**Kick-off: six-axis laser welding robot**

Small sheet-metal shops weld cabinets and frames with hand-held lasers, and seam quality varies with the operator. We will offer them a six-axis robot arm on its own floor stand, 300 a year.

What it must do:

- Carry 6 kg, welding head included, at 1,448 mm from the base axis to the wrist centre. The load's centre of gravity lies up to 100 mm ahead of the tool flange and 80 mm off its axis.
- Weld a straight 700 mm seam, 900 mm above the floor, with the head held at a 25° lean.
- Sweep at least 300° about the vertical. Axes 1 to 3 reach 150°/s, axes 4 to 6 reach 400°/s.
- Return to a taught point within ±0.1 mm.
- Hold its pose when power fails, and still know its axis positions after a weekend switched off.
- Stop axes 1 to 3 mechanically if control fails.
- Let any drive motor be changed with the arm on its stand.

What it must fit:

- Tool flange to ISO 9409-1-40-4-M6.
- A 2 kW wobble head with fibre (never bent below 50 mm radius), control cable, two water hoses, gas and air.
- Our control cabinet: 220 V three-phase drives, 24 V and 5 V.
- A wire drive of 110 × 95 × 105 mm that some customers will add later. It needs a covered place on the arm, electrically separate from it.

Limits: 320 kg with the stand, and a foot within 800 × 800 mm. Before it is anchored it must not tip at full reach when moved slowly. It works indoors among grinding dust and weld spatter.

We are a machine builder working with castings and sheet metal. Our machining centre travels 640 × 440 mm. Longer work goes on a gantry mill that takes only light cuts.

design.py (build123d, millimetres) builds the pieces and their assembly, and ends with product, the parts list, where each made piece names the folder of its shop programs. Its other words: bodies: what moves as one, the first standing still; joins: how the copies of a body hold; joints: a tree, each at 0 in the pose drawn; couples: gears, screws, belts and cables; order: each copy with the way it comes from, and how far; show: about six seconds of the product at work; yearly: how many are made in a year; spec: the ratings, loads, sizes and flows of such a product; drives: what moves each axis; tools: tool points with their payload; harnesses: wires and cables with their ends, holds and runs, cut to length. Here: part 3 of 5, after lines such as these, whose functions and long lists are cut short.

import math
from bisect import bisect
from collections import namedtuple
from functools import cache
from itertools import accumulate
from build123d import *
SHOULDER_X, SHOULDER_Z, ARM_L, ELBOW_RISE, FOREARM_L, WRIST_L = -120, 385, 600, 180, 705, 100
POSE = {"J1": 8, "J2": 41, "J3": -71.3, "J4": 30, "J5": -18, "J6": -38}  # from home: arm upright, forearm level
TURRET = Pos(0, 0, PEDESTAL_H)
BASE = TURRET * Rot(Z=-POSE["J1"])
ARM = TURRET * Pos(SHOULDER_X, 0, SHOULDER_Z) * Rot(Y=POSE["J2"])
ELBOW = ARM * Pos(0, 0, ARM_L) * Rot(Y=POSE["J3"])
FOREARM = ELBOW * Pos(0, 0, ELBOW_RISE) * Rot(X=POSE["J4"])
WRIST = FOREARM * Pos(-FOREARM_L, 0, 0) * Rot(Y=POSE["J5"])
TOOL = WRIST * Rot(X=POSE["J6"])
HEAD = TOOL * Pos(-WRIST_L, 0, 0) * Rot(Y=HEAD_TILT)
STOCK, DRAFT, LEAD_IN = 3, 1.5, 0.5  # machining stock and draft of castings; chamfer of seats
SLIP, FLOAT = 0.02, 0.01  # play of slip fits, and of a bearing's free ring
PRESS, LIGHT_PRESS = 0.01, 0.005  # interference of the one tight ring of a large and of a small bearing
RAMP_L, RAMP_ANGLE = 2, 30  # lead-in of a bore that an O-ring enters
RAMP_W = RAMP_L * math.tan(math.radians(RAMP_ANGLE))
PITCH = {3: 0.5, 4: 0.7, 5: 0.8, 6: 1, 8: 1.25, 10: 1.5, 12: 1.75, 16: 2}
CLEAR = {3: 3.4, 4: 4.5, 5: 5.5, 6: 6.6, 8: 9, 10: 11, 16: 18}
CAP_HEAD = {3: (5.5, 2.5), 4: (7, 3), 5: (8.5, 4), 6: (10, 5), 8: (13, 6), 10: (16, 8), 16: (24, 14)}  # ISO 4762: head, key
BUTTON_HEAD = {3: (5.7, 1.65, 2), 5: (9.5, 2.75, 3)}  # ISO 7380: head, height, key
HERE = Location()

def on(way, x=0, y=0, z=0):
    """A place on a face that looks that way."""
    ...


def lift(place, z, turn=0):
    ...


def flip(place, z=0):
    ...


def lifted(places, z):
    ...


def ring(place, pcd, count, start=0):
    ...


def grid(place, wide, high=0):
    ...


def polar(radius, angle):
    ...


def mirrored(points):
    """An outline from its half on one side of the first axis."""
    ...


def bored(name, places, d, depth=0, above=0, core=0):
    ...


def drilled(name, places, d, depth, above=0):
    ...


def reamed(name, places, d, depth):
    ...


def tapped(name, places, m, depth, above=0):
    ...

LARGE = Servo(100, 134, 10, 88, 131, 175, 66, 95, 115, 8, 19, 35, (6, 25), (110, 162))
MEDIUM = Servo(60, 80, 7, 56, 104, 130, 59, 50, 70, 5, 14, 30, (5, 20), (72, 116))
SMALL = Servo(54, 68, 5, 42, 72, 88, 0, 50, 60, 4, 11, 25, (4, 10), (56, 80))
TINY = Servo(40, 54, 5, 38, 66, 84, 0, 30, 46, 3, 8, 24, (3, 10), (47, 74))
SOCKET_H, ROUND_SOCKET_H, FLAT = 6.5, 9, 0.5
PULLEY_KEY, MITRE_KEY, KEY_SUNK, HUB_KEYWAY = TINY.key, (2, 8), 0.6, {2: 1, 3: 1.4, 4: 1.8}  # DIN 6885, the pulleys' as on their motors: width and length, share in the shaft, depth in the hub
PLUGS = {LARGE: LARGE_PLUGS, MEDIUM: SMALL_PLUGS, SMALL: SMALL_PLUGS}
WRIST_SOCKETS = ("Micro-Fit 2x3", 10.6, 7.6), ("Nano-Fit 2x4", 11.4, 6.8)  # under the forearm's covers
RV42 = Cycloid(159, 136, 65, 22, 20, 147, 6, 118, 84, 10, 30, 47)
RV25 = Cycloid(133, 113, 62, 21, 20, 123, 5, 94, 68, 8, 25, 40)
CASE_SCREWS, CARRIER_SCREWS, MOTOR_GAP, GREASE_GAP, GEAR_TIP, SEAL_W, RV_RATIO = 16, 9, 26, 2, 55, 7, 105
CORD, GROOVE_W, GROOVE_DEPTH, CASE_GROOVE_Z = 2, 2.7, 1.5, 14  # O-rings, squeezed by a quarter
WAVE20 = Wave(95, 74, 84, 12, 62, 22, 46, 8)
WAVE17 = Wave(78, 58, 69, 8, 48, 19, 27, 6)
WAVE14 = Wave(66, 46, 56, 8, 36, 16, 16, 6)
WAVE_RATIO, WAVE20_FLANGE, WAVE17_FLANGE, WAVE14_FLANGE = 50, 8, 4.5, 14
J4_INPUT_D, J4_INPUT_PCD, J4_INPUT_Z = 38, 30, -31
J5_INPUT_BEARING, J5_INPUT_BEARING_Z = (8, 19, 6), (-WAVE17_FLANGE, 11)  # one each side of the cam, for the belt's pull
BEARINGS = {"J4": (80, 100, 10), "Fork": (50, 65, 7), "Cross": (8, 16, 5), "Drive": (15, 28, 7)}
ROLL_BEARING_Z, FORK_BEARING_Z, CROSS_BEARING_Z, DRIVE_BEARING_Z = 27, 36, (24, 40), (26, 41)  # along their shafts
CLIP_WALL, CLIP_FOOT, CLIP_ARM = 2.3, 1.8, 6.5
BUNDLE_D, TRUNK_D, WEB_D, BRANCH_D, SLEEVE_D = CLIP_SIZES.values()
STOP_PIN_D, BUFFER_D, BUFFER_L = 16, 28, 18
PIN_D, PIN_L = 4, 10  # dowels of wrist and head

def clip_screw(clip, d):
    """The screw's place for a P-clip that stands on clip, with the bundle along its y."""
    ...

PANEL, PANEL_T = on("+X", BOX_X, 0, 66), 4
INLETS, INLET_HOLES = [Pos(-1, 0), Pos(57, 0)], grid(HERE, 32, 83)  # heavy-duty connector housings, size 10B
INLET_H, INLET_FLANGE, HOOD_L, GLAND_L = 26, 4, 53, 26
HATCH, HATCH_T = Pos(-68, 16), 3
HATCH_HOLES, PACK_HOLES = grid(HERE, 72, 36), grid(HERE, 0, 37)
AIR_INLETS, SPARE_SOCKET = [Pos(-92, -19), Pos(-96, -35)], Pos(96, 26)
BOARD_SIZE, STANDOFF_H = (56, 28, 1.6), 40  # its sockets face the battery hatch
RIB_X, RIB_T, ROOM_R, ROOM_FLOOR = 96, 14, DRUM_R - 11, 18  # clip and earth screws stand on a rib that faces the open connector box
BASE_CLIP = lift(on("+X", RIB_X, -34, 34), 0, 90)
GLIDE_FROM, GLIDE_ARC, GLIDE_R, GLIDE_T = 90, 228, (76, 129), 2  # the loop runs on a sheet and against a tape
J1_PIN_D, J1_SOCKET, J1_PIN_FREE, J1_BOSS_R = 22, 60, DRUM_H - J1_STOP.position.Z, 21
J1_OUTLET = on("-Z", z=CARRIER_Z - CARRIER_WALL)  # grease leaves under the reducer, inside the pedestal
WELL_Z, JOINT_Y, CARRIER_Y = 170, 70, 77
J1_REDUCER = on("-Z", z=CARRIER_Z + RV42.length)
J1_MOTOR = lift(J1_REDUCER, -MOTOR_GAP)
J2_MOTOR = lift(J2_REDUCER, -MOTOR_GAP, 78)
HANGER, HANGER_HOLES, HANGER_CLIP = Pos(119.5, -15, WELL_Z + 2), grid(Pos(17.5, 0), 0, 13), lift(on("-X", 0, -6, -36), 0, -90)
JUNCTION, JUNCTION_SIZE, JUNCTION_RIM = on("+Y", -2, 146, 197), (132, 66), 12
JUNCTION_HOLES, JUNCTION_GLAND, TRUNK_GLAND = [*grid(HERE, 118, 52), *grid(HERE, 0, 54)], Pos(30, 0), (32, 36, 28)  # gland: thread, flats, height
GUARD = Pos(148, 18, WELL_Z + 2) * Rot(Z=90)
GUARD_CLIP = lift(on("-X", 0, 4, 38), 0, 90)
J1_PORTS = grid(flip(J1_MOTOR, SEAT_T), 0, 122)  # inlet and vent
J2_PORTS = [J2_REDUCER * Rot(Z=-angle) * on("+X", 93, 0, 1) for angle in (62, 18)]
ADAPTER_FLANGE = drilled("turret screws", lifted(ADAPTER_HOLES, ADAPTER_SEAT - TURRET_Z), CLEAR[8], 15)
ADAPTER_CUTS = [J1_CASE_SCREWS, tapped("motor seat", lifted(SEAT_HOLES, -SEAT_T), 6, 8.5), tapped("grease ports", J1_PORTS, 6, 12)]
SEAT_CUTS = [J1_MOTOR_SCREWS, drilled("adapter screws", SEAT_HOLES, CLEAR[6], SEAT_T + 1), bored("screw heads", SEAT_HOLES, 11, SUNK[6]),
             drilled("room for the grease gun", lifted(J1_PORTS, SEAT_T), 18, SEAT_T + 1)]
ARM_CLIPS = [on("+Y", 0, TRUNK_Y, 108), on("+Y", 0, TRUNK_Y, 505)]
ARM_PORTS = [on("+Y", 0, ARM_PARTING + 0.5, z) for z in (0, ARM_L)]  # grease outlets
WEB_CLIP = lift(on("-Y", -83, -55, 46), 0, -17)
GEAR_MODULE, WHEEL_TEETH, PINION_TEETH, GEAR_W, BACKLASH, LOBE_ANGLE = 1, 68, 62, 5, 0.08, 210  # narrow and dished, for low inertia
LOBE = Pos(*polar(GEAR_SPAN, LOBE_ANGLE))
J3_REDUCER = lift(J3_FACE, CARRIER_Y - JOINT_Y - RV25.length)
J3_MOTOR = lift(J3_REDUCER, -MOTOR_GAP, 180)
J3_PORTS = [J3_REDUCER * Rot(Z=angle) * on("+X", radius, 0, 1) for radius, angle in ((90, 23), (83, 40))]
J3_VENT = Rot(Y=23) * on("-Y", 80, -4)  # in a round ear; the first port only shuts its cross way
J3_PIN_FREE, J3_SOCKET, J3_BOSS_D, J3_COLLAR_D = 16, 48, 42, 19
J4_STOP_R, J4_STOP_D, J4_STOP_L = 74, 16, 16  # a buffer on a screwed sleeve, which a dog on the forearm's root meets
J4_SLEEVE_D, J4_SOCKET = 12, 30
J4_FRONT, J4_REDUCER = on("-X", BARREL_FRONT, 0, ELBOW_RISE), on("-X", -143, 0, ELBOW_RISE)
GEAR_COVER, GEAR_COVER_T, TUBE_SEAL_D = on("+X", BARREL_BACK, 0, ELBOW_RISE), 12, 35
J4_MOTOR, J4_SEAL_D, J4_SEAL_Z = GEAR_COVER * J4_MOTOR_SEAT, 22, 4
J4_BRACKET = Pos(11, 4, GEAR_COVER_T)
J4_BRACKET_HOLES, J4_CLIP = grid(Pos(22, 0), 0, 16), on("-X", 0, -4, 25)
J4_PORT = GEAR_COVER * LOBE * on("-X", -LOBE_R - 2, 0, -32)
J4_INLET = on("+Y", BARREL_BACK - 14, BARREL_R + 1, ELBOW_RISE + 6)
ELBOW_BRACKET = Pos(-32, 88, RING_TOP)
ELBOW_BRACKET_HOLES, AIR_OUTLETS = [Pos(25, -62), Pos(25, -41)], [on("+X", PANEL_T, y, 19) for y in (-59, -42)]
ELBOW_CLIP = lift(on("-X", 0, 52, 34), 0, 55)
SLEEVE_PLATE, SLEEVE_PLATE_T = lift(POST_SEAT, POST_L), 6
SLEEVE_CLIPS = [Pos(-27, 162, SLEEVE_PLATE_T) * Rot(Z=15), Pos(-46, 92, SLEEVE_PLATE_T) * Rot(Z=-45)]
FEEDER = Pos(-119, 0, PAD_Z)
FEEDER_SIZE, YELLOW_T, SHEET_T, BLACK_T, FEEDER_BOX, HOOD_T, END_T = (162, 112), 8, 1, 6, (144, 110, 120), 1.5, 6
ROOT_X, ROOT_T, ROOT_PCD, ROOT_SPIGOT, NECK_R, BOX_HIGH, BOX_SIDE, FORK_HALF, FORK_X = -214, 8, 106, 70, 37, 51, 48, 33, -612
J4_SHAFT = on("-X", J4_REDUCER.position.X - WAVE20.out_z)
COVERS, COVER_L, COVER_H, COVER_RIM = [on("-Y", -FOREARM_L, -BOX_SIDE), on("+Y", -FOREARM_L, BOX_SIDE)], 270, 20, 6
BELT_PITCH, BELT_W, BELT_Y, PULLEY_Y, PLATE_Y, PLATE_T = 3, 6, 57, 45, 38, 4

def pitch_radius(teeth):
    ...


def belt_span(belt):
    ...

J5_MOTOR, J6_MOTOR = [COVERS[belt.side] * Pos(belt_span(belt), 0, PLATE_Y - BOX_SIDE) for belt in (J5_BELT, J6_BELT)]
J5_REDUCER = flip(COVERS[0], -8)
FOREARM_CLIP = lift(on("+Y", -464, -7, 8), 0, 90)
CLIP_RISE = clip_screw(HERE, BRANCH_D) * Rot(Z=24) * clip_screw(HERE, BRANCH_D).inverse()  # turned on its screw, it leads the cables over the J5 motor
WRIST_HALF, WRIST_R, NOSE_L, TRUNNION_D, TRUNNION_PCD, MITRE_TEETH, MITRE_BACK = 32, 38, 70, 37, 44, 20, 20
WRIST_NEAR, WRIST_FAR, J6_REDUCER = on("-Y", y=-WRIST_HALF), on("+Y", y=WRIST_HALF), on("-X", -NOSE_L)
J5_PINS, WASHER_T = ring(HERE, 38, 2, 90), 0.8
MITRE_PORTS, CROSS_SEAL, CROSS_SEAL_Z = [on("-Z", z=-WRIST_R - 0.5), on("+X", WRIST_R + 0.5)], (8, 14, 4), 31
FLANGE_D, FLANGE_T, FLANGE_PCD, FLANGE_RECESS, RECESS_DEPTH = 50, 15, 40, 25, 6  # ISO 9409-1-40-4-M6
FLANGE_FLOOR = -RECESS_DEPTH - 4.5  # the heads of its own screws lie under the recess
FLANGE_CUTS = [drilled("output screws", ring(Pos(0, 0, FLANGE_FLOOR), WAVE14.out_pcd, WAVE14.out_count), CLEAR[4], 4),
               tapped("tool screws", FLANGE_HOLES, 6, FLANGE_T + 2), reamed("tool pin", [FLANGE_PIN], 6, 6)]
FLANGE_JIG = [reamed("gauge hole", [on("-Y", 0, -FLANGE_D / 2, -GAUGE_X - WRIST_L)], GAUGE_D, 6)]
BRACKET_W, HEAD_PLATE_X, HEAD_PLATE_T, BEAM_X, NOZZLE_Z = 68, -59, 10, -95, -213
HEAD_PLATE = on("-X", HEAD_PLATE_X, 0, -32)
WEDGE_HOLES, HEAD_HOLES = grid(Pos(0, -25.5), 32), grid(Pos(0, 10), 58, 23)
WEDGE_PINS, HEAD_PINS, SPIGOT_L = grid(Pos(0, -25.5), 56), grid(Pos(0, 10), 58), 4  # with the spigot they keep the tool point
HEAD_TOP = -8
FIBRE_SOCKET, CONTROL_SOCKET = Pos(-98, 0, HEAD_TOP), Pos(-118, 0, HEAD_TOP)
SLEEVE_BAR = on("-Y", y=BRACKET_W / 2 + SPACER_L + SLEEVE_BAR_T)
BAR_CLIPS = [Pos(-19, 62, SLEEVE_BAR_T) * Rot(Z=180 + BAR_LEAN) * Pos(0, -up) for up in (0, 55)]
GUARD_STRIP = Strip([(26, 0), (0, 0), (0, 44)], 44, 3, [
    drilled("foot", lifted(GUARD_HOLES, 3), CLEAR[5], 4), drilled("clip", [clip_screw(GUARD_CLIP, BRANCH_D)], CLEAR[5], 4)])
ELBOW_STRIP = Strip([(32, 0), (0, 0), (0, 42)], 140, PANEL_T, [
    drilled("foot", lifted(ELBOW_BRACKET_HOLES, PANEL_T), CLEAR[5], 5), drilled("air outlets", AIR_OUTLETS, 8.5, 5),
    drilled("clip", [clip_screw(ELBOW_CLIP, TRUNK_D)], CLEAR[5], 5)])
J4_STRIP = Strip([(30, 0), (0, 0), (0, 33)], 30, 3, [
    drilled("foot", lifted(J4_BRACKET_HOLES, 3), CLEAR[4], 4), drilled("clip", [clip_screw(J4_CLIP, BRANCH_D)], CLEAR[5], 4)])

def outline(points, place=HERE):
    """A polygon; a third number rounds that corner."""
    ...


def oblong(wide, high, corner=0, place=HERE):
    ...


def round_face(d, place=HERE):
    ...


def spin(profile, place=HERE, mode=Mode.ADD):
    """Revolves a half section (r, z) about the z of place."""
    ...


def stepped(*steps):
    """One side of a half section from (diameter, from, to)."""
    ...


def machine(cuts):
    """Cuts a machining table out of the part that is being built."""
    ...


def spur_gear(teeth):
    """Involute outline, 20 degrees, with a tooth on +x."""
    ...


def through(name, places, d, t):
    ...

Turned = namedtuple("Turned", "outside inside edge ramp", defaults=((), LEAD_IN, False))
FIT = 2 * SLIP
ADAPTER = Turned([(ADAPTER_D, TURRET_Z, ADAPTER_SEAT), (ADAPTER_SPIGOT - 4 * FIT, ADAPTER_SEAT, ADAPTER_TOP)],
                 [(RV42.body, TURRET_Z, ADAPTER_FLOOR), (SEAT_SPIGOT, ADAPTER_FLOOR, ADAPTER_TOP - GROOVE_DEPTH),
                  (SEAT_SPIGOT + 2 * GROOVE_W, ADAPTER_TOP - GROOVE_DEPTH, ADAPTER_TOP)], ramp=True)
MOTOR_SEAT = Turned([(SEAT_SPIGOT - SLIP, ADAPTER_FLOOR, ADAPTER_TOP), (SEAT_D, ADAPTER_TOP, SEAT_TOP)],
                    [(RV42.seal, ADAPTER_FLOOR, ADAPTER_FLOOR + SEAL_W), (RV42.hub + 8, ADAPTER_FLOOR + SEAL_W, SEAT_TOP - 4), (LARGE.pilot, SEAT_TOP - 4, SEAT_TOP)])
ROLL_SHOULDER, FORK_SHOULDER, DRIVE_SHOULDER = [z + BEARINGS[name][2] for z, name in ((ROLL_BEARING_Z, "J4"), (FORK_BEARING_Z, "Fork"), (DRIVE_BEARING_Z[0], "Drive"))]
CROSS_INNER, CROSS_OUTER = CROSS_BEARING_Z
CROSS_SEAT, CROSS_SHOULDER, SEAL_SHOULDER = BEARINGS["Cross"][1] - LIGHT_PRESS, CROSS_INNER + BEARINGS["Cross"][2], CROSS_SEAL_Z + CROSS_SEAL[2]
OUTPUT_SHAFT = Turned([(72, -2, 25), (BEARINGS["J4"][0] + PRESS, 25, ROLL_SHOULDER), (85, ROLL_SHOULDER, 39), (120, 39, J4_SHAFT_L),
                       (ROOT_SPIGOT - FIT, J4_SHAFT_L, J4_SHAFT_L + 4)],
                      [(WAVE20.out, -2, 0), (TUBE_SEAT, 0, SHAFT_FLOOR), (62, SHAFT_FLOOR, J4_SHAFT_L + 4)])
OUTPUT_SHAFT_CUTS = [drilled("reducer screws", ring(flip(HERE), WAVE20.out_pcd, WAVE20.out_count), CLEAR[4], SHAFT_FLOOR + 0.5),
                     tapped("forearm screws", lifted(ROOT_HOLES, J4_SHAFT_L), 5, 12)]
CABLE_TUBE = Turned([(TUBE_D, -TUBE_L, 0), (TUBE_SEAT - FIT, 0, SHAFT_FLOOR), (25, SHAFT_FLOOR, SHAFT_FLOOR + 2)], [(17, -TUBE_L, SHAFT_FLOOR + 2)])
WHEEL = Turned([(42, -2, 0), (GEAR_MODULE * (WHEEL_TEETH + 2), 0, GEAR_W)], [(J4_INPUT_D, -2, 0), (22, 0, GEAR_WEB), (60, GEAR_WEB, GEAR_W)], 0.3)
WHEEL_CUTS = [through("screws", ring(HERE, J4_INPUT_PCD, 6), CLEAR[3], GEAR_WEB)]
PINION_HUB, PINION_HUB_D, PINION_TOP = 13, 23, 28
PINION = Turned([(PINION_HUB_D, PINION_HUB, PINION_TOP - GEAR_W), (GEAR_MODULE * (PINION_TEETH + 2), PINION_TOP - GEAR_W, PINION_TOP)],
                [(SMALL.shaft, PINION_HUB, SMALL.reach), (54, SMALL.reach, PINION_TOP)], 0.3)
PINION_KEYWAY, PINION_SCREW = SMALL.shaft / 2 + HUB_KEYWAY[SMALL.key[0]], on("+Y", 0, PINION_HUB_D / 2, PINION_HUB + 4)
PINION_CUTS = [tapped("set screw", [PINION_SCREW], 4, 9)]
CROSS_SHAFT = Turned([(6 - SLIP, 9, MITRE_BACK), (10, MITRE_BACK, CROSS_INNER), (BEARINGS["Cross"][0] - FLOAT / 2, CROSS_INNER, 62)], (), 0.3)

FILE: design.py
DRIVE_SHAFT = Turned([(6 - SLIP, 9, MITRE_BACK), (13, MITRE_BACK, 25), (BEARINGS["Drive"][0] + LIGHT_PRESS, 25, DRIVE_SHOULDER),
                      (18, DRIVE_SHOULDER, DRIVE_BEARING_Z[1]), (BEARINGS["Drive"][0] + LIGHT_PRESS, DRIVE_BEARING_Z[1], 52), (8 - SLIP, 52, 66)], (), 0.3)
DRIVE_CUTS, CAM_SCREW_Z = [tapped("cam screw", [Pos(0, 0, 66)], 3, 9)], NOSE_L - 2  # it clamps the reducer's cam to the shoulder
TRUNNION = Turned([(TRUNNION_D - FIT, CROSS_INNER, WRIST_HALF), (BEARINGS["Fork"][0] + PRESS, WRIST_HALF, FORK_SHOULDER), (54, FORK_SHOULDER, PULLEY_Y)],
                  [(CROSS_SEAT, CROSS_INNER, CROSS_SHOULDER), (CROSS_SEAL[1], CROSS_SHOULDER, SEAL_SHOULDER), (11, SEAL_SHOULDER, CROSS_OUTER - 2),
                   (14, CROSS_OUTER - 2, CROSS_OUTER), (CROSS_SEAT, CROSS_OUTER, PULLEY_Y)], 0.3)
TRUNNION_CUTS = [drilled("screws", ring(Pos(0, 0, PULLEY_Y), TRUNNION_PCD, 6, 30), CLEAR[3], PULLEY_Y - WRIST_HALF + 0.3)]
TRUNNION_GROOVE, CAM_FLAT = (TRUNNION_D - 2 * GROOVE_DEPTH, 26, 26 + GROOVE_W), (8, 53, 67)  # diameter, from, to
Keyway = namedtuple("Keyway", "key shaft middle")
MITRE_KEYWAY, CROSS_KEYWAY, J5_KEYWAY = Keyway(MITRE_KEY, 6, 14.5), Keyway(PULLEY_KEY, 8, 55), Keyway(PULLEY_KEY, 8, -15)
TOOL_FLANGE = Turned([(FLANGE_D, -FLANGE_T, 0)],
                     [(WAVE14.out, -FLANGE_T, 1 - FLANGE_T), (8.5, 1 - FLANGE_T, FLANGE_FLOOR), (FLANGE_RECESS - 1, FLANGE_FLOOR, -RECESS_DEPTH),
                      (FLANGE_RECESS, -RECESS_DEPTH, 0)], 0.3)
WAIST_PIN = Turned([(J1_PIN_D - FIT, -J1_SOCKET, J1_PIN_FREE), (STOP_PIN_D, J1_PIN_FREE, J1_PIN_FREE + BUFFER_L)])
ELBOW_PIN = Turned([(STOP_PIN_D - FIT, -J3_PIN_FREE - J3_SOCKET, -3), (J3_COLLAR_D, -3, 0), (STOP_PIN_D, 0, 2 * BUFFER_L)])
STOP_SLEEVE = Turned([(J4_SLEEVE_D - SLIP, -J4_SOCKET, J4_STOP_L)], [(CLEAR[6], -J4_SOCKET, J4_STOP_L)], 0.2)
HEAD_SPIGOT = Turned([(FLANGE_RECESS - SLIP, -SPIGOT_L - 1, SPIGOT_L)], [(17, -SPIGOT_L - 1, SPIGOT_L)])


def contour(steps, edge, inside=False, ramp=False):
    """(r, z) along a row of steps, with every free corner chamfered; a bore may begin with an O-ring's ramp."""
    sign, points = -1 if inside else 1, []
    for k, (d, z0, z1) in enumerate(steps):
        rises = k == 0 or sign * (d - steps[k - 1][0]) > 2.2 * edge
        falls = k == len(steps) - 1 or sign * (d - steps[k + 1][0]) > 2.2 * edge
        points += [(d / 2 - sign * edge, z0), (d / 2, z0 + edge)] if rises else [(d / 2, z0)]
        points += [(d / 2, z1 - edge), (d / 2 - sign * edge, z1)] if falls else [(d / 2, z1)]
    if ramp:
        d, z0, _ = steps[0]
        points[:2] = (d / 2 + RAMP_W, z0), (d / 2, z0 + RAMP_L)
    return points


def turn(piece):
    outside = contour(piece.outside, piece.edge)
    inside = contour(piece.inside, piece.edge, True, piece.ramp) or [(0, outside[0][1]), (0, outside[-1][1])]
    spin(outside + inside[::-1])


def key_place(keyway):
    """Middle of the keyway's floor."""
    return lift(on("+X", keyway.shaft / 2 - KEY_SUNK * keyway.key[0], 0, keyway.middle), 0, 90)


def key_face(key):
    with BuildSketch() as slot:
        SlotOverall(key[1], key[0])
    return slot.face()


def keyways(*rows):
    for keyway in rows:
        extrude(key_place(keyway) * key_face(keyway.key), keyway.key[0], mode=Mode.SUBTRACT)


def make_waist_adapter():
    with BuildPart() as adapter:
        turn(ADAPTER)
        machine([ADAPTER_FLANGE, *ADAPTER_CUTS])
    return adapter.part


def make_waist_motor_seat():
    with BuildPart() as motor_seat:
        turn(MOTOR_SEAT)
        machine(SEAT_CUTS)
    return motor_seat.part


def make_waist_stop_pin():
    with BuildPart() as pin:
        turn(WAIST_PIN)
    return pin.part


def make_elbow_stop_pin():
    with BuildPart() as pin:
        turn(ELBOW_PIN)
    return pin.part


def make_stop_sleeve():
    with BuildPart() as sleeve:
        turn(STOP_SLEEVE)
    return sleeve.part


def make_head_spigot():
    with BuildPart() as spigot:
        turn(HEAD_SPIGOT)
    return spigot.part


def make_roll_shaft():
    with BuildPart() as shaft:
        turn(OUTPUT_SHAFT)
        machine(OUTPUT_SHAFT_CUTS)
    return shaft.part


def make_cable_tube():
    with BuildPart() as tube:
        turn(CABLE_TUBE)
    return tube.part


def make_roll_gear():
    with BuildPart() as wheel:
        turn(WHEEL)
        machine(WHEEL_CUTS)
        extrude(spur_gear(WHEEL_TEETH), GEAR_W, both=True, mode=Mode.INTERSECT)
    return wheel.part


def make_roll_pinion():
    with BuildPart() as pinion:
        turn(PINION)
        machine(PINION_CUTS)
        extrude(oblong(PINION_KEYWAY, SMALL.key[0], 0, Pos(PINION_KEYWAY / 2, 0)), PINION_TOP, mode=Mode.SUBTRACT)
        extrude(spur_gear(PINION_TEETH), PINION_TOP + 1, both=True, mode=Mode.INTERSECT)
    return pinion.part


def make_trunnion():
    d, z0, z1 = TRUNNION_GROOVE
    with BuildPart() as trunnion:
        turn(TRUNNION)
        spin(stepped((TRUNNION_D, z0, z1), (d, z1, z0)), mode=Mode.SUBTRACT)
        machine(TRUNNION_CUTS)
    return trunnion.part


def make_cross_shaft():
    with BuildPart() as shaft:
        turn(CROSS_SHAFT)
        keyways(MITRE_KEYWAY, CROSS_KEYWAY)
    return shaft.part


def make_drive_shaft():
    d, z0, z1 = CAM_FLAT
    with BuildPart() as shaft:
        turn(DRIVE_SHAFT)
        keyways(MITRE_KEYWAY)
        extrude(oblong(2, d, 0, Pos(d / 2 - FLAT + 1, 0, z0)), z1 - z0, mode=Mode.SUBTRACT)
        machine(DRIVE_CUTS)
    return shaft.part


def make_tool_flange():
    with BuildPart() as flange:
        turn(TOOL_FLANGE)
        machine(FLANGE_CUTS + FLANGE_JIG)
    return flange.part


# ---------------------------------------------------------------- Bought: motors
def rod(*steps, place=HERE, mode=Mode.ADD):
    """A solid stepped round from (diameter, from, to)."""
    spin([(0, steps[0][1]), *stepped(*steps), (0, steps[-1][2])], place, mode)


def block(x0, x1, y0, y1, z0, z1, corner=0, mode=Mode.ADD):
    extrude(oblong(x1 - x0, y1 - y0, corner, Pos((x0 + x1) / 2, (y0 + y1) / 2, z0)), z1 - z0, mode=mode)


def hexagon(flats, place=HERE):
    return outline([polar(flats / math.sqrt(3), 60 * k) for k in range(6)], place)


def servo_section(servo, z, grooved=True):
    with BuildSketch() as section:
        Rectangle(servo.side, servo.side)
        Circle(servo.corner / 2 * (0.9 if grooved else 1), mode=Mode.INTERSECT)
        with PolarLocations(servo.pcd / 2 + 4 * grooved, 4, 45):
            if grooved:
                SlotCenterToCenter(8, CAP_HEAD[servo.screw][0] + 2, mode=Mode.SUBTRACT)
            else:
                Circle(CLEAR[servo.screw] / 2, mode=Mode.SUBTRACT)
    return Pos(0, 0, z) * section.face()


def servo_socket(servo, k):
    """Mouth of the power (0) or encoder (1) socket. Those of J4 lie off the middle, so that their plugs pass the elbow's pad."""
    r = servo.cap_d / 2 if k and servo.cap_d else servo.side / 2
    return lift(on("+X", r + (ROUND_SOCKET_H if servo is LARGE else SOCKET_H), 7 * (servo is SMALL), -servo.sockets[k]), 0, 90 * (servo is TINY))


def add_socket(servo, k):
    mouth = servo_socket(servo, k)
    if servo is LARGE:
        extrude(oblong(30 - 7 * k, 30 - 7 * k, 3, lift(mouth, -6)), -7)
    if servo in PLUGS:
        rod((PLUGS[servo][k].thread + 4, -8.5, 0), place=mouth)
        rod((PLUGS[servo][k].thread, -8, 0), place=mouth, mode=Mode.SUBTRACT)
    else:
        extrude(oblong(14, 11, 1, mouth), -SOCKET_H - 1.5)
        extrude(oblong(*WRIST_SOCKETS[k][1:], 0, mouth), -6.2, mode=Mode.SUBTRACT)

def make_stator(servo):
    with BuildPart() as stator:
        extrude(servo_section(servo, -servo.flange, False), servo.flange, dir=(0, 0, 1))
        extrude(servo_section(servo, -servo.stator), servo.stator - servo.flange, dir=(0, 0, 1))
        spin([(0, 0), (servo.pilot / 2 - SLIP, 0), (servo.pilot / 2 - SLIP, 2.5), (servo.pilot / 2 - LEAD_IN, 3), (0, 3)])
        rod((servo.side / 2 + 1, -servo.stator, -servo.flange - 2), (servo.shaft + 1.1, -servo.flange - 2, 3), mode=Mode.SUBTRACT)
    return stator.part


def make_brake(servo):
    with BuildPart() as brake:
        extrude(servo_section(servo, -servo.brake), servo.brake - servo.stator, dir=(0, 0, 1))
        add_socket(servo, 0)
        rod((servo.shaft + 1.1, -servo.brake, -servo.stator - 7), (0.7 * servo.side + 1, -servo.stator - 7, -servo.stator - 3),
            (servo.shaft + 1.1, -servo.stator - 3, -servo.stator), mode=Mode.SUBTRACT)
    return brake.part


CAP_EAR = 18
# The bright screws of the motors' caps: head, places.
CAP_SCREWS = {LARGE: (7, [*ring(flip(HERE, -LARGE.brake), 84, 4, 30), *ring(flip(HERE, -LARGE.brake - CAP_EAR), 76, 4, 55)]),
              MEDIUM: (6, ring(flip(HERE, 6 - MEDIUM.cap), 66, 4, -26)),
              SMALL: (3.5, grid(on("+Y", 0, SMALL.side / 2, -SMALL.brake + 4), 22))}


def make_cap_screw(servo):
    d = CAP_SCREWS[servo][0]
    with BuildPart() as head:
        spin([(0, 0), (d / 2, 0), (d / 2, 0.25 * d), (0.35 * d, 0.4 * d), (0, 0.4 * d)])
        extrude(hexagon(0.4 * d, Pos(0, 0, 0.4 * d)), -0.2 * d, mode=Mode.SUBTRACT)
    return head.part


def make_encoder(servo):
    length, back = servo.cap - servo.brake, Pos(0, 0, -servo.cap)
    with BuildPart() as cap:
        if servo.cap_d:
            spin([(0, 0), (servo.cap_d / 2, 0, 3), (servo.cap_d / 2, length), (0, length)], back)
        else:
            extrude(servo_section(servo, -servo.cap), length, dir=(0, 0, 1))
        for ear in CAP_SCREWS[servo][1] if servo is MEDIUM else []:
            rod((9, 6 - length, 0), place=ear)
        for ear in CAP_SCREWS[servo][1][4:] if servo is LARGE else []:
            rod((12, -CAP_EAR, 0), place=ear)
        add_socket(servo, 1)
        rod((servo.side / 2 + 2, 4, length), place=back, mode=Mode.SUBTRACT)
    return cap.part


def motor_keyway(servo):
    return Keyway(servo.key, servo.shaft, servo.reach - 2 - servo.key[1] / 2)


def shaft_thread(servo):
    return [tapped("shaft end", [Pos(0, 0, servo.reach)], 5, 13)] if servo.cap_d else []


def make_rotor(servo):
    """Shaft with magnets, brake disc and code disc."""
    journal, core, disc, code = servo.shaft + 1, 2 - servo.stator, -servo.stator - 6.5, -servo.brake - 5
    with BuildPart() as rotor:
        rod((servo.side / 2 - 2, code, code + 1.5), (journal, code + 1.5, disc), (0.7 * servo.side, disc, disc + 3), (journal, disc + 3, core),
            (servo.side / 2, core, -servo.flange - 2.3), (journal, -servo.flange - 2.3, 4), (servo.shaft - SLIP, 4, servo.reach))
        chamfer(rotor.edges().sort_by(Axis.Z)[-1], LEAD_IN)
        keyways(motor_keyway(servo))
        if servo.cap_d:
            machine(shaft_thread(servo))
    return rotor.part


def make_key(size):
    with BuildPart() as key:
        extrude(key_face(size), size[0])
    return key.part


def make_motor_plug(size):
    """Angled plug with its coupling ring and ribbed back shell."""
    d, length = size.d, size.length
    with BuildPart() as plug:
        ribs = [(d - 3 * (i % 2), 6 * i, 6 * i + 6) for i in range(max(length // 6 - 2, 1))]
        rod((size.thread, -7, 0), *ribs, (0.75 * d, ribs[-1][2], length))
        spin([(0, 1 - d / 2), (d / 2 - 1, 1 - d / 2, d / 4), (d / 2 - 1, size.drop - 8), (0.35 * d, size.drop), (0, size.drop)], on("+Y", z=length))
    return plug.part


# ---------------------------------------------------------------- Bought: reducers and transmission
def main_bearing_seats(unit):
    return [(unit.out - 14, unit.out + 8, z, z + 12) for z in (8, unit.length - 23)]


def carrier_threads(unit):
    return [tapped("output", ring(Pos(0, 0, unit.length), unit.out_pcd, CARRIER_SCREWS), unit.out_screw, 2 * unit.out_screw + 1)]


def ring_bores(unit):
    """Of the O-rings on the case's spigot and in the carrier's face, inside its screws."""
    return unit.body - 2 * GROOVE_DEPTH, unit.out_pcd - unit.out_screw - 10


def make_o_ring(bore):
    with BuildPart() as o_ring:
        Torus((bore + CORD) / 2, CORD / 2)
    return o_ring.part


def make_reducer_case(unit):
    with BuildPart() as case:
        turn(Turned([(unit.body - FIT, 4, unit.seat), (unit.d, unit.seat, unit.seat + unit.flange), (unit.body - 2, unit.seat + unit.flange, unit.length - 8)],
                    [(unit.out + 0.6, 4, unit.length - 8)]))
        for inner, outer, z0, z1 in main_bearing_seats(unit):
            rod((outer, z0, z1), mode=Mode.SUBTRACT)
        z0, z1 = CASE_GROOVE_Z - GROOVE_W / 2, CASE_GROOVE_Z + GROOVE_W / 2
        spin(stepped((unit.body, z0, z1), (ring_bores(unit)[0], z1, z0)), mode=Mode.SUBTRACT)
        machine([drilled("case", ring(Pos(0, 0, unit.seat + unit.flange), unit.pcd, CASE_SCREWS), CLEAR[unit.screw], unit.flange)])
    return case.part


def make_main_bearing(unit):
    inner, outer, z0, z1 = main_bearing_seats(unit)[0]
    with BuildPart() as bearing:
        turn(Turned([(outer, 0, z1 - z0)], [(inner, 0, z1 - z0)]))
    return bearing.part


def make_reducer_carrier(unit):
    """Carrier with its cranks, spur gears and lobed discs as one body"""
    with BuildPart() as carrier:
        turn(Turned([(unit.out - FIT, 0, unit.length)], [(unit.hub + 3, 0, 18), (17, 18, 34), (26, 34, unit.length)]))
        for inner, outer, z0, z1 in main_bearing_seats(unit):
            spin(stepped((outer, z0 - 0.05, z1 + 0.05), (inner - 0.1, z1 + 0.05, z0 - 0.05)), mode=Mode.SUBTRACT)
        middle, floor = ring_bores(unit)[1] + CORD, unit.length - GROOVE_DEPTH
        spin(stepped((middle + GROOVE_W, floor, unit.length), (middle - GROOVE_W, unit.length, floor)), mode=Mode.SUBTRACT)
        machine(carrier_threads(unit))
    return carrier.part


def make_input_gear(servo, unit):
    with BuildPart() as gear:
        turn(Turned([(unit.hub, 7, servo.reach + 6), (16, servo.reach + 6, GEAR_TIP)], [(servo.shaft, 7, servo.reach), (CLEAR[5], servo.reach, GEAR_TIP)]))
        block(0, servo.shaft / 2 + 0.4 * servo.key[0] + 0.3, -servo.key[0] / 2, servo.key[0] / 2, 7, servo.reach, mode=Mode.SUBTRACT)
        extrude([outline([(-2.6, -0.5), (0.2, -1.6), (0.2, 1.6), (-2.6, 0.5)], p) for p in ring(Pos(0, 0, GEAR_TIP), 16, 12)], -12, mode=Mode.SUBTRACT)
    return gear.part


def make_seal(shaft, bore, wide=SEAL_W):
    """Its open side, which faces the grease, is up."""
    case, lip = [(0, 0), (0, 7), (-1.8, 7), (-1.8, 1.8)], [(2.4, 1.8), (2.4, 6), (0.8, 6), (0, 5), (0, 4.4), (0.8, 2.5), (0.8, 0)]
    with BuildPart() as seal:
        spin([(d / 2 + r * wide / SEAL_W, z * wide / SEAL_W) for d, side in ((bore, case), (shaft, lip)) for r, z in side])
    return seal.part


def wave_threads(unit):
    face = Pos(0, 0, unit.out_z)
    outlet = [tapped("grease outlet and way to the cam screw", [face], 8, 8)] * (unit is WAVE14)
    return [tapped("output", ring(face, unit.out_pcd, unit.out_count), 4, 9.5 if unit is WAVE20 else 8), *outlet]


J4_INPUT_THREADS = [tapped("input", ring(flip(HERE, J4_INPUT_Z), J4_INPUT_PCD, 6), 3, 5)]
# Half sections (diameter, from, to) of the strain wave units: housing with rigid ring, output with flexible cup, input with cam.
WAVE_SECTIONS = {
    WAVE20: ([(WAVE20.body - FIT, -25, 0), (WAVE20.d, 0, WAVE20_FLANGE), (WAVE20.body, WAVE20_FLANGE, 18), (62.1, 18, 2), (51, 2, -18), (38.1, -18, -25)],
             [(50.6, -16, 2.1), (WAVE20.out - FIT, 2.1, WAVE20.out_z), (27.1, WAVE20.out_z, 2.1), (49, 2.1, -16)],
             [(J4_INPUT_D - FIT, J4_INPUT_Z, -17.8), (48.8, -17.8, -8), (27, -8, 20), (22, 20, J4_INPUT_Z)]),
    WAVE17: ([(WAVE17.d, -WAVE17_FLANGE, 0), (WAVE17.body - FIT, 0, 16), (48.1, 16, 7), (44, 7, -1.5), (26, -1.5, 1.5), (J5_INPUT_BEARING[1], 1.5, -WAVE17_FLANGE)],
             [(43.6, -1, 7.1), (WAVE17.out - FIT, 7.1, WAVE17.out_z), (0, WAVE17.out_z, 17), (J5_INPUT_BEARING[1], 17, 7.1), (42, 7.1, -1)],
             [(8 - SLIP, -22, 1.55), (11, 1.55, 2), (41.8, 2, 6.8), (11, 6.8, 10.95), (8 - SLIP, 10.95, 16.5), (0, 16.5, -22)]),
    WAVE14: ([(WAVE14.body - FIT, -16, 0), (WAVE14.d, 0, WAVE14_FLANGE), (36.1, WAVE14_FLANGE, -13), (18.1, -13, -16)],
             [(35.6, -12, 3), (WAVE14.out - FIT, 3, WAVE14.out_z), (8 - PITCH[8], WAVE14.out_z, 3), (34, 3, -12)],
             [(18, -18, -12.8), (33.8, -12.8, -3), (14, -3, 2.8), (8, 2.8, -2), (CLEAR[3], -2, -3.7), (8, -3.7, -18)])}


def make_wave_housing(unit):
    top = {WAVE20: WAVE20_FLANGE, WAVE17: 0, WAVE14: WAVE14_FLANGE}[unit]
    holes = ring(Pos(0, 0, top), unit.pcd, unit.count)
    with BuildPart() as housing:
        spin(stepped(*WAVE_SECTIONS[unit][0]))
        machine([drilled("flange", holes, CLEAR[3], top + WAVE17_FLANGE)] + [bored("heads", holes, 6.2, 4)] * (unit is WAVE14))
    return housing.part


def make_wave_output(unit):
    with BuildPart() as output:
        spin(stepped(*WAVE_SECTIONS[unit][1]))
        machine(wave_threads(unit) + [reamed("pins", lifted(J5_PINS, unit.out_z), PIN_D + FLOAT, 6)] * (unit is WAVE17))
    return output.part


def make_wave_input(unit):
    with BuildPart() as shaft:
        spin(stepped(*WAVE_SECTIONS[unit][2]))
        if unit is WAVE20:
            machine(J4_INPUT_THREADS)
        elif unit is WAVE17:
            keyways(J5_KEYWAY)
        else:
            block(4 - FLAT + SLIP, 5, -3, 3, -16, -3.5)
    return shaft.part


def make_input_bearing():
    d, big, wide = J5_INPUT_BEARING
    return make_bush(big, d, wide)


def make_bearing_ring(name, outer):
    """The row of balls, which runs in the inner ring's groove, is one with cage, seals and outer ring"""
    d, big, wide = BEARINGS[name]
    race, ball = d + 0.325 * (big - d), 0.28 * (big - d)
    with BuildPart() as bearing:
        turn(Turned([(big, 0, wide)], [(race + 0.2, 0, wide)], 0.3) if outer else Turned([(race, 0, wide)], [(d, 0, wide)], 0.2))
        revolve(round_face(ball if outer else ball + 0.1, Rot(X=90) * Pos((d + big) / 4, wide / 2)), Axis.Z, mode=Mode.ADD if outer else Mode.SUBTRACT)
    return bearing.part


PULLEY_SCREW, MITRE_SCREW = on("+Y", 0, 8, 4.5), on("+Y", 0, 7, 16)  # the keys carry the torque; these only keep the hubs from sliding


def hub_keyway(key, bore):
    block(0, bore / 2 + HUB_KEYWAY[key[0]], -key[0] / 2, key[0] / 2, 0, 30, mode=Mode.SUBTRACT)


def make_pulley(teeth):
    """HTD 3M, flanged, for a 6 mm belt."""
    tip, middle = pitch_radius(teeth) - 0.38, BELT_Y - PULLEY_Y
    with BuildPart() as pulley:
        spin(stepped((10.5, 0, 1), (16, 1, middle - 5), (2 * tip + 4, middle - 5, middle - 4), (2 * tip, middle - 4, middle + 4),
                     (2 * tip + 4, middle + 4, middle + 5), (8, middle + 5, 0)))
        grooves = ring(Pos(0, 0, middle - 4), 2 * tip, teeth)
        extrude([outline([(0.2, 1.15), (-1.3, 0.6), (-1.3, -0.6), (0.2, -1.15)], p) for p in grooves], 8, mode=Mode.SUBTRACT)
        rod((3, -5, 1), place=PULLEY_SCREW, mode=Mode.SUBTRACT)
        hub_keyway(PULLEY_KEY, CROSS_KEYWAY.shaft)
    return pulley.part


def make_belt(belt):
    """The driven pulley stands on the origin and the motor's on +x."""
    r1, r2, span = pitch_radius(belt.driven), pitch_radius(belt.driver), belt_span(belt)
    slope = math.asin((r1 - r2) / span)
    wrap, run = r1 * (math.pi / 2 + slope), span * math.cos(slope)

    def point(s, h):
        if s < wrap:
            return -(r1 + h) * math.cos(s / r1), (r1 + h) * math.sin(s / r1)
        if s < wrap + run:
            return (r1 + h) * math.sin(slope) + (s - wrap) * math.cos(slope), (r1 + h) * math.cos(slope) - (s - wrap) * math.sin(slope)
        angle = math.pi / 2 - slope - (s - wrap - run) / r2
        return span + (r2 + h) * math.cos(angle), (r2 + h) * math.sin(angle)

    tooth = ((-0.95, -0.36), (-0.45, -1.5), (0.45, -1.5), (0.95, -0.36))
    inside = [point(s, h) for k in range(belt.teeth) for u, h in tooth if 0 < (s := k * BELT_PITCH + u) < belt.teeth * BELT_PITCH / 2]
    a, b, c, d = mirrored([point(wrap, 0.8), point(wrap + run, 0.8)])
    with BuildPart() as loop:
        with BuildLine() as back:
            Line(a, b)
            ThreePointArc(b, (span + r2 + 0.8, 0), c)
            Line(c, d)
            ThreePointArc(d, (-r1 - 0.8, 0), a)
        extrude(Pos(0, 0, -BELT_W / 2) * Face(back.wire(), [Wire.make_polygon(mirrored(inside))]), BELT_W, dir=(0, 0, 1), clean=False)
    return loop.part


def make_mitre_gear():
    """Module 1; the apex of the pitch cone is the origin."""
    r, inner, slant = MITRE_TEETH / 2, 0.7, math.sqrt(0.5)
    flank = [(-1.5, 0.86), (-0.6, 0.86), (0, 0.72), (0.5, 0.53), (1, 0.28)]
    heel = [Vector(r + h * slant, w, r - h * slant) for h, w in mirrored(flank)]
    tooth = Solid.make_loft([Wire.make_polygon(heel), Wire.make_polygon([p * inner for p in heel])], ruled=True)
    root = r - 1.25 * slant, r + 1.25 * slant
    with BuildPart() as gear:
        spin([(3, 8.5), (5, 8.5), (0.69 * root[0], 0.69 * root[1]), (1.01 * root[0], 1.01 * root[1]), (7, 13.2), (7, MITRE_BACK), (3, MITRE_BACK)])
        add([Rot(Z=360 * k / MITRE_TEETH) * tooth for k in range(MITRE_TEETH)])
        rod((3, -5, 1), place=MITRE_SCREW, mode=Mode.SUBTRACT)
        hub_keyway(MITRE_KEY, MITRE_KEYWAY.shaft)
    return gear.part


# ---------------------------------------------------------------- Bought: fasteners and fittings
@cache
def make_screw(m, length):
    head, key = CAP_HEAD[m]
    tip = min(0.12 * m, 0.6)
    with BuildPart() as screw:
        spin([(0, -length), (m / 2 - tip, -length), (m / 2, tip - length), (m / 2, 0), (head / 2, 0), (head / 2, 0.9 * m), (head / 2 - 0.09 * m, m), (0, m)])
        extrude(hexagon(key, Pos(0, 0, m)), -0.55 * m, mode=Mode.SUBTRACT)
    return screw.part


def make_button_screw(m, length):
    head, high, key = BUTTON_HEAD[m]
    with BuildPart() as screw:
        spin([(0, -length), (0.38 * m, -length), (m / 2, 0.12 * m - length), (m / 2, 0), (head / 2, 0), (head / 2, 0.15 * high),
              (0.45 * head, 0.4 * high), (0.2 * head, high), (0, high)])
        extrude(hexagon(key, Pos(0, 0, high)), -0.6 * high, mode=Mode.SUBTRACT)
    return screw.part


def make_lock_nut():
    with BuildPart() as nut:
        extrude(hexagon(8), 4.7)
        spin([(0, 4.7), (3.75, 4.7), (3.2, 6.2), (0, 6.2)])
        rod((5, 0, 6.2), mode=Mode.SUBTRACT)
    return nut.part


def make_set_screw(m, length):
    with BuildPart() as screw:
        spin([(0, -length), (0.38 * m, -length), (m / 2, 0.12 * m - length), (m / 2, 0), (0, 0)])
        extrude(hexagon(m / 2), -0.52 * m, mode=Mode.SUBTRACT)
    return screw.part


def make_bush(d, bore, length):
    """Pins, spacers and washers."""
    with BuildPart() as bush:
        turn(Turned([(d, 0, length)], [(bore, 0, length)] if bore else (), 0.2 if bore else LEAD_IN))
    return bush.part


def make_standoff():
    with BuildPart() as standoff:
        extrude(hexagon(5.5), STANDOFF_H)
        rod((3, -PANEL_T, 0))
        rod((3, 2, STANDOFF_H), mode=Mode.SUBTRACT)
    return standoff.part


def make_eye_bolt():
    with BuildPart() as eye:
        spin([(0, -20.5), (5, -20.5), (6, -19.5), (6, 0), (15, 0), (15, 4.5), (3.4, 10), (0, 10)])
        with Locations(on("+X", z=27)):
            Torus(20.5, 5.5)
    return eye.part


def make_grease_nipple():
    with BuildPart() as nipple:
        spin([(0, -5.5), (3, -5.5), (3, 1), (2.2, 4), (2.2, 6), (3.25, 7.5), (2, 10), (0, 10)])
        extrude(hexagon(7), 3)
    return nipple.part


def make_clip(d):
    """Rubber-lined P-clip; the bundle runs along y."""
    centre = on("+Y", z=d / 2 + CLIP_WALL)
    with BuildPart() as clip:
        rod((d + 2 * CLIP_WALL - 0.1, -7, 7), place=centre)
        block(0, d / 2 + CLIP_ARM + 6, -6, 6, 0, CLIP_FOOT, 2)
        rod((d, -7, 7), place=centre, mode=Mode.SUBTRACT)
        rod((5.3, 0, CLIP_FOOT), place=clip_screw(HERE, d), mode=Mode.SUBTRACT)
    return clip.part


def make_glide_tape():
    with BuildPart() as tape:
        revolve(oblong(0.5, 100, 0, Rot(X=90) * Pos(ROOM_R - 0.25, 57)), Axis.Z, GLIDE_ARC)
    return tape.part


def make_bulkhead(thread, flats, bore, length):
    """A union or blind plug, as it sits in its wall on z = 0."""
    with BuildPart() as union:
        rod((thread, -8, length))
        extrude(hexagon(flats, Pos(0, 0, PANEL_T)), 4)
        if bore:
            rod((bore, -8, length), mode=Mode.SUBTRACT)
    return union.part


def make_locknut(thread, flats):
    with BuildPart() as nut:
        extrude(hexagon(flats), -4)
        rod((thread, -4, 0), mode=Mode.SUBTRACT)
    return nut.part


def make_trunk_gland():
    """Its insert has a hole for each cable and hose of the trunk"""
    d, flats, high = TRUNK_GLAND
    with BuildPart() as gland:
        spin([(0, -6), (d / 2, -6), (d / 2, high, 4), (0, high)])
        extrude(hexagon(flats, Pos(0, 0, PANEL_T)), 4)
        extrude(hexagon(flats, Pos(0, 0, 13)), 10)
        rod((TRUNK_D + 6, -6, 12), (TRUNK_D, 12, high), mode=Mode.SUBTRACT)
    return gland.part


def make_air_plug():
    with BuildPart() as plug:
        spin([(0, -8), (2, -8), (2, 0), (4, 0), (4, 26, 2), (0, 26)])
    return plug.part


def make_inlet():
    """Bulkhead housing with its 42-pole insert."""
    with BuildPart() as inlet:
        extrude(oblong(43, 93, 5), INLET_FLANGE)
        extrude(oblong(43, 73, 5), INLET_H)
        extrude(oblong(34, 57, 2), -12)
        extrude(oblong(35, 58, 2, Pos(0, 0, INLET_H)), -12, mode=Mode.SUBTRACT)
        machine([through("flange", INLET_HOLES, CLEAR[4], INLET_FLANGE)])
    return inlet.part


LATCH_PIN_D, LATCH_PIN_Y, LATCH_PIN_Z = 3, 22, 3


def make_latch():
    with BuildPart() as latch:
        extrude(outline([(14, 8, 4), (30, 8, 4), (42, 22, 3), (48, 34, 2), (42, 36, 2), (16, 34, 2)], on("+X")), 24, both=True)
        with BuildSketch(Plane(on("+X", 0, LATCH_PIN_Y - 5, INLET_H + LATCH_PIN_Z))):
            SlotCenterToCenter(10, LATCH_PIN_D)
        extrude(amount=24, both=True, mode=Mode.SUBTRACT)
        block(-21.5, 21.5, 0, 37, 0, 40, mode=Mode.SUBTRACT)
    return latch.part


def make_hood():
    with BuildPart() as hood:
        loft([oblong(43, 73, 5), oblong(43, 73, 5, Pos(0, 0, 14)), oblong(41, 66, 5, Pos(0, 0, HOOD_L))], ruled=True)
        fillet(hood.edges().group_by(Axis.Z)[-1], 3)
        extrude(oblong(35, 58, 2), -11)
        for side in (1, -1):
            rod((12, -25.5, -24.2), (LATCH_PIN_D, -24.2, 24.2), (12, 24.2, 25.5), place=on("+X", 0, side * LATCH_PIN_Y, LATCH_PIN_Z))
            extrude(oblong(20, 4, 1.5, on("+X", 21.5 * side, 0, LATCH_PIN_Z)), 2, both=True)  # rib between the pins
            extrude(oblong(3, HOOD_L - 16, 1, on("+X", 20.5 * side, 0, HOOD_L / 2 + 3)), 1.4, both=True)  # rib along the parting
        rod((25, HOOD_L - 8, HOOD_L), mode=Mode.SUBTRACT)
    return hood.part


def make_gland():
    with BuildPart() as gland:
        spin([(0, -7), (12.5, -7), (12.5, GLAND_L, 5), (0, GLAND_L)])
        extrude(hexagon(29), 5)
        extrude(hexagon(28, Pos(0, 0, 11)), 10)
    return gland.part


PACK_H = 17


def make_battery_pack():
    with BuildPart() as pack:
        extrude(oblong(56, 30, 2), 9)
        extrude(oblong(10, 44, 3), 3)
        for y in (-7.4, 7.4):
            rod((14.4, -25, 25), place=on("+X", 0, y, PACK_H - 7.2))
        machine([through("ears", PACK_HOLES, CLEAR[3], 3)])
    return pack.part


# ---------------------------------------------------------------- Bought: wobble head
HEAD_BACK, HEAD_FOOT, DRAWER_Z, FITTING_H, CONTROL_PLUG_H = HEAD_PLATE_X - HEAD_PLATE_T, 6, -126, 16, 58
FIBRE_BOOT, BOOT_Z, BOOT_R, BOOT_BEND = FIBRE_SOCKET * Rot(Z=64), 132, 60, 48  # the boot keeps the fibre above its least radius of 50


def boot_place(angle):
    return Pos(BOOT_R, 0, BOOT_Z) * Rot(Y=angle) * Pos(-BOOT_R, 0)


def make_head_body():
    with BuildPart() as head:
        block(HEAD_BACK - HEAD_FOOT, HEAD_BACK, -BRACKET_W / 2, BRACKET_W / 2, -64, -16)
        extrude(outline([(-74, HEAD_TOP), (-134, HEAD_TOP), (-134, -62, 4), (-115, -90, 4), (-74, -90)], on("-Y")), 20, both=True)
        spin([(0, -19), (16, -19, 2), (16, 19, 2), (0, 19)], on("-Y", -140, 0, HEAD_TOP))  # mirror drives
        spin([(0, 0), (15, 0), (15, 42, 2), (0, 42)], on("-Y", -100, 0, -74))
        extrude(outline([(-133, -30), (-148, -44, 2), (-133, -58)], on("-Y")), 15, both=True)  # fixed mirror
        extrude(outline([(-112, -90), (-73, -90), (-73, -118), (-81, DRAWER_Z), (-112, DRAWER_Z)], on("-Y")), 15, both=True)
        machine([drilled("foot", [lift(HEAD_PLATE * p, HEAD_PLATE_T + HEAD_FOOT) for p in HEAD_HOLES], CLEAR[4], HEAD_FOOT),
                 reamed("dowels", [lift(HEAD_PLATE * p, HEAD_PLATE_T + HEAD_FOOT) for p in HEAD_PINS], PIN_D + FLOAT, HEAD_FOOT),
                 bored("lid screws", grid(on("-Y", -104, -20, -34), 48, 38), 4.5, 1), bored("collimator", [FIBRE_SOCKET], 12, 36)])
        rod((20, DRAWER_Z, -106), (16, -106, -38), place=Pos(BEAM_X, 0), mode=Mode.SUBTRACT)
    return head.part


def make_window_drawer():
    with BuildPart() as drawer:
        block(-14, 15, -13, 13, -22, 0, 1.5)
        rod((14, -22, -14), (18, -14, -12), (14, -12, -8), (18, -8, -6), (14, -6, 0), mode=Mode.SUBTRACT)
    return drawer.part


def make_nozzle():
    tip = NOZZLE_Z - DRAWER_Z
    with BuildPart() as nozzle:
        spin([(6, -22), (8.5, -22), (8.5, -43), (10, -44), (10, tip + 6), (6, tip), (3, tip), (6, tip + 10)])
    return nozzle.part


def make_fibre_plug():
    """QBH socket with the plug locked in it."""
    with BuildPart() as plug:
        rod((15, 0, 34), (22, 34, 37), (19, 37, 41), (16, 41, 44), (19, 44, 52), (11, 52, 128))
    return plug.part


def make_fibre_boot():
    with BuildPart() as boot:
        rod((13, 128, BOOT_Z))
        revolve(round_face(11, boot_place(0)), Axis((BOOT_R, 0, BOOT_Z), (0, 1, 0)), BOOT_BEND)
        for angle in range(5, BOOT_BEND, 5):
            rod((13, -1.5, 1.5), place=boot_place(angle))
    return boot.part


def make_head_fitting():
    with BuildPart() as fitting:
        extrude(hexagon(10), 6)
        rod((9.5, 6, FITTING_H))
        rod((4, 0, FITTING_H), mode=Mode.SUBTRACT)
    return fitting.part


def make_control_plug():
    with BuildPart() as plug:
        spin([(0, 0), (5.5, 0), (5.5, 40), (4, CONTROL_PLUG_H), (0, CONTROL_PLUG_H)])
    return plug.part


# ---------------------------------------------------------------- Places of the units
MOTORS = {"J1": TURRET * J1_MOTOR, "J2": TURRET * J2_MOTOR, "J3": ELBOW * J3_MOTOR, "J4": ELBOW * J4_MOTOR,
          "J5": FOREARM * lift(J5_MOTOR, 0, 90), "J6": FOREARM * lift(J6_MOTOR, 0, -90)}
SERVOS = {"J1": LARGE, "J2": LARGE, "J3": MEDIUM, "J4": SMALL, "J5": TINY, "J6": TINY}
BIG_MOTORS, WRIST_MOTORS = [MOTORS["J1"], MOTORS["J2"]], [MOTORS["J5"], MOTORS["J6"]]
MOTOR_PLATES = [FOREARM * J5_MOTOR, FOREARM * J6_MOTOR]
BIG_CASES, SMALL_CASE = [TURRET * J1_REDUCER, TURRET * lift(J2_MOTOR, MOTOR_GAP)], ELBOW * J3_REDUCER
BIG_CARRIERS = [BASE * J1_REDUCER, ARM * on("+Y", y=CARRIER_Y - RV42.length)]
SMALL_CARRIER = ARM * on("+Y", 0, CARRIER_Y - RV25.length, ARM_L)
PLUG_TURNS = {"J1": (0, 35), "J2": (-25, 55), "J3": (90, 90), "J4": (-90, -90)}
MOTOR_PLUGS = [[lift(MOTORS[joint] * servo_socket(SERVOS[joint], k), 0, turns[k]) for joint, turns in PLUG_TURNS.items()] for k in (0, 1)]
J4_INPUT = ELBOW * lift(J4_REDUCER, 0, -LOBE_ANGLE)
J4_WHEEL = flip(J4_INPUT, J4_INPUT_Z)
J4_ROTOR = ELBOW * GEAR_COVER * flip(LOBE * Rot(Z=LOBE_ANGLE + 180 / PINION_TEETH), GEAR_COVER_T)
OUTPUT, J5_UNIT, J6_UNIT = FOREARM * J4_SHAFT, FOREARM * J5_REDUCER, WRIST * J6_REDUCER
WRIST_AXIS, CROSS = WRIST * on("+Y"), FOREARM * on("+Y", -FOREARM_L)
DRIVE = WRIST * lift(on("-X"), 0, POSE["J5"] + 180 / MITRE_TEETH)
PULLEYS_30 = [FOREARM * lift(COVERS[0], PULLEY_Y - BOX_SIDE), lift(MOTOR_PLATES[1], PULLEY_Y - PLATE_Y)]
PULLEYS_24 = [lift(MOTOR_PLATES[0], PULLEY_Y - PLATE_Y), lift(CROSS, PULLEY_Y)]
MOTOR_KEYS = {joint: rotor * key_place(motor_keyway(SERVOS[joint])) for joint, rotor in zip(SERVOS, (*BIG_MOTORS, MOTORS["J3"], J4_ROTOR, *MOTOR_PLATES))}
PULLEY_KEYS = {"J5 rotor": MOTOR_KEYS["J5"], "J5 input": J5_UNIT * key_place(J5_KEYWAY), "J6 rotor": MOTOR_KEYS["J6"], "J6 cross shaft": CROSS * key_place(CROSS_KEYWAY)}
MITRE_KEYS = {"J6 cross shaft": CROSS * key_place(MITRE_KEYWAY), "J6 input": DRIVE * key_place(MITRE_KEYWAY)}
BACK, BOX = BASE * PANEL, ELBOW * lift(FEEDER, YELLOW_T + SHEET_T + BLACK_T)
SOCKETS = [BACK * lift(inlet, PANEL_T) for inlet in INLETS]
PACK = BACK * flip(HATCH, PANEL_T)
AIR_UNIONS = [BACK * p for p in AIR_INLETS] + [ELBOW * ELBOW_BRACKET * lift(p, -PANEL_T) for p in AIR_OUTLETS]
TUBE_BRACKET = ELBOW * GEAR_COVER * J4_BRACKET
CLIPS = {"Bundle": [BASE * BASE_CLIP, TURRET * HANGER * HANGER_CLIP, HEAD * SLEEVE_BAR * BAR_CLIPS[1]],
         "Trunk": [*(ARM * p for p in ARM_CLIPS), ELBOW * ELBOW_BRACKET * ELBOW_CLIP], "Web": [ELBOW * WEB_CLIP],
         "Branch": [TURRET * GUARD * GUARD_CLIP, TUBE_BRACKET * J4_CLIP, FOREARM * FOREARM_CLIP * CLIP_RISE],
         "Sleeve": [*(ELBOW * SLEEVE_PLATE * p for p in SLEEVE_CLIPS), HEAD * SLEEVE_BAR * BAR_CLIPS[0]]}
# These clips are bolted through their bent strips, with a lock nut.
CLIP_NUTS = {"Branch clip 1": flip(clip_screw(CLIPS["Branch"][0], BRANCH_D), -GUARD_STRIP.t),
             "Branch clip 2": flip(clip_screw(CLIPS["Branch"][1], BRANCH_D), -J4_STRIP.t),
             "Trunk clip 3": flip(clip_screw(CLIPS["Trunk"][2], TRUNK_D), -ELBOW_STRIP.t)}
CLIP_SCREWS = {**dict.fromkeys(CLIP_NUTS, 12), "Bundle clip 1": 10, "Bundle clip 2": 6, "Trunk clip 1": 10, "Trunk clip 2": 10}  # the others are 8 long
GLAND = TURRET * JUNCTION * JUNCTION_GLAND
GREASE_INLETS = {"J1": TURRET * J1_PORTS[0], "J2": TURRET * J2_PORTS[0], "J3": ELBOW * J3_PORTS[1], "J4": ELBOW * J4_INLET,
                 "mitre": WRIST * MITRE_PORTS[0]}
GREASE_PLUGS = {"J1": TURRET * J1_PORTS[1], "J2": TURRET * J2_PORTS[1], "J3": ELBOW * J3_VENT, "J3 way": ELBOW * J3_PORTS[0], "J4": ELBOW * J4_PORT,
                "mitre": WRIST * MITRE_PORTS[1]}
OUTLET_PLUGS = {"J1": BASE * J1_OUTLET, "J2": ARM * ARM_PORTS[0], "J3": ARM * ARM_PORTS[1], "J6": TOOL * lift(J6_REDUCER, WAVE14.out_z)}
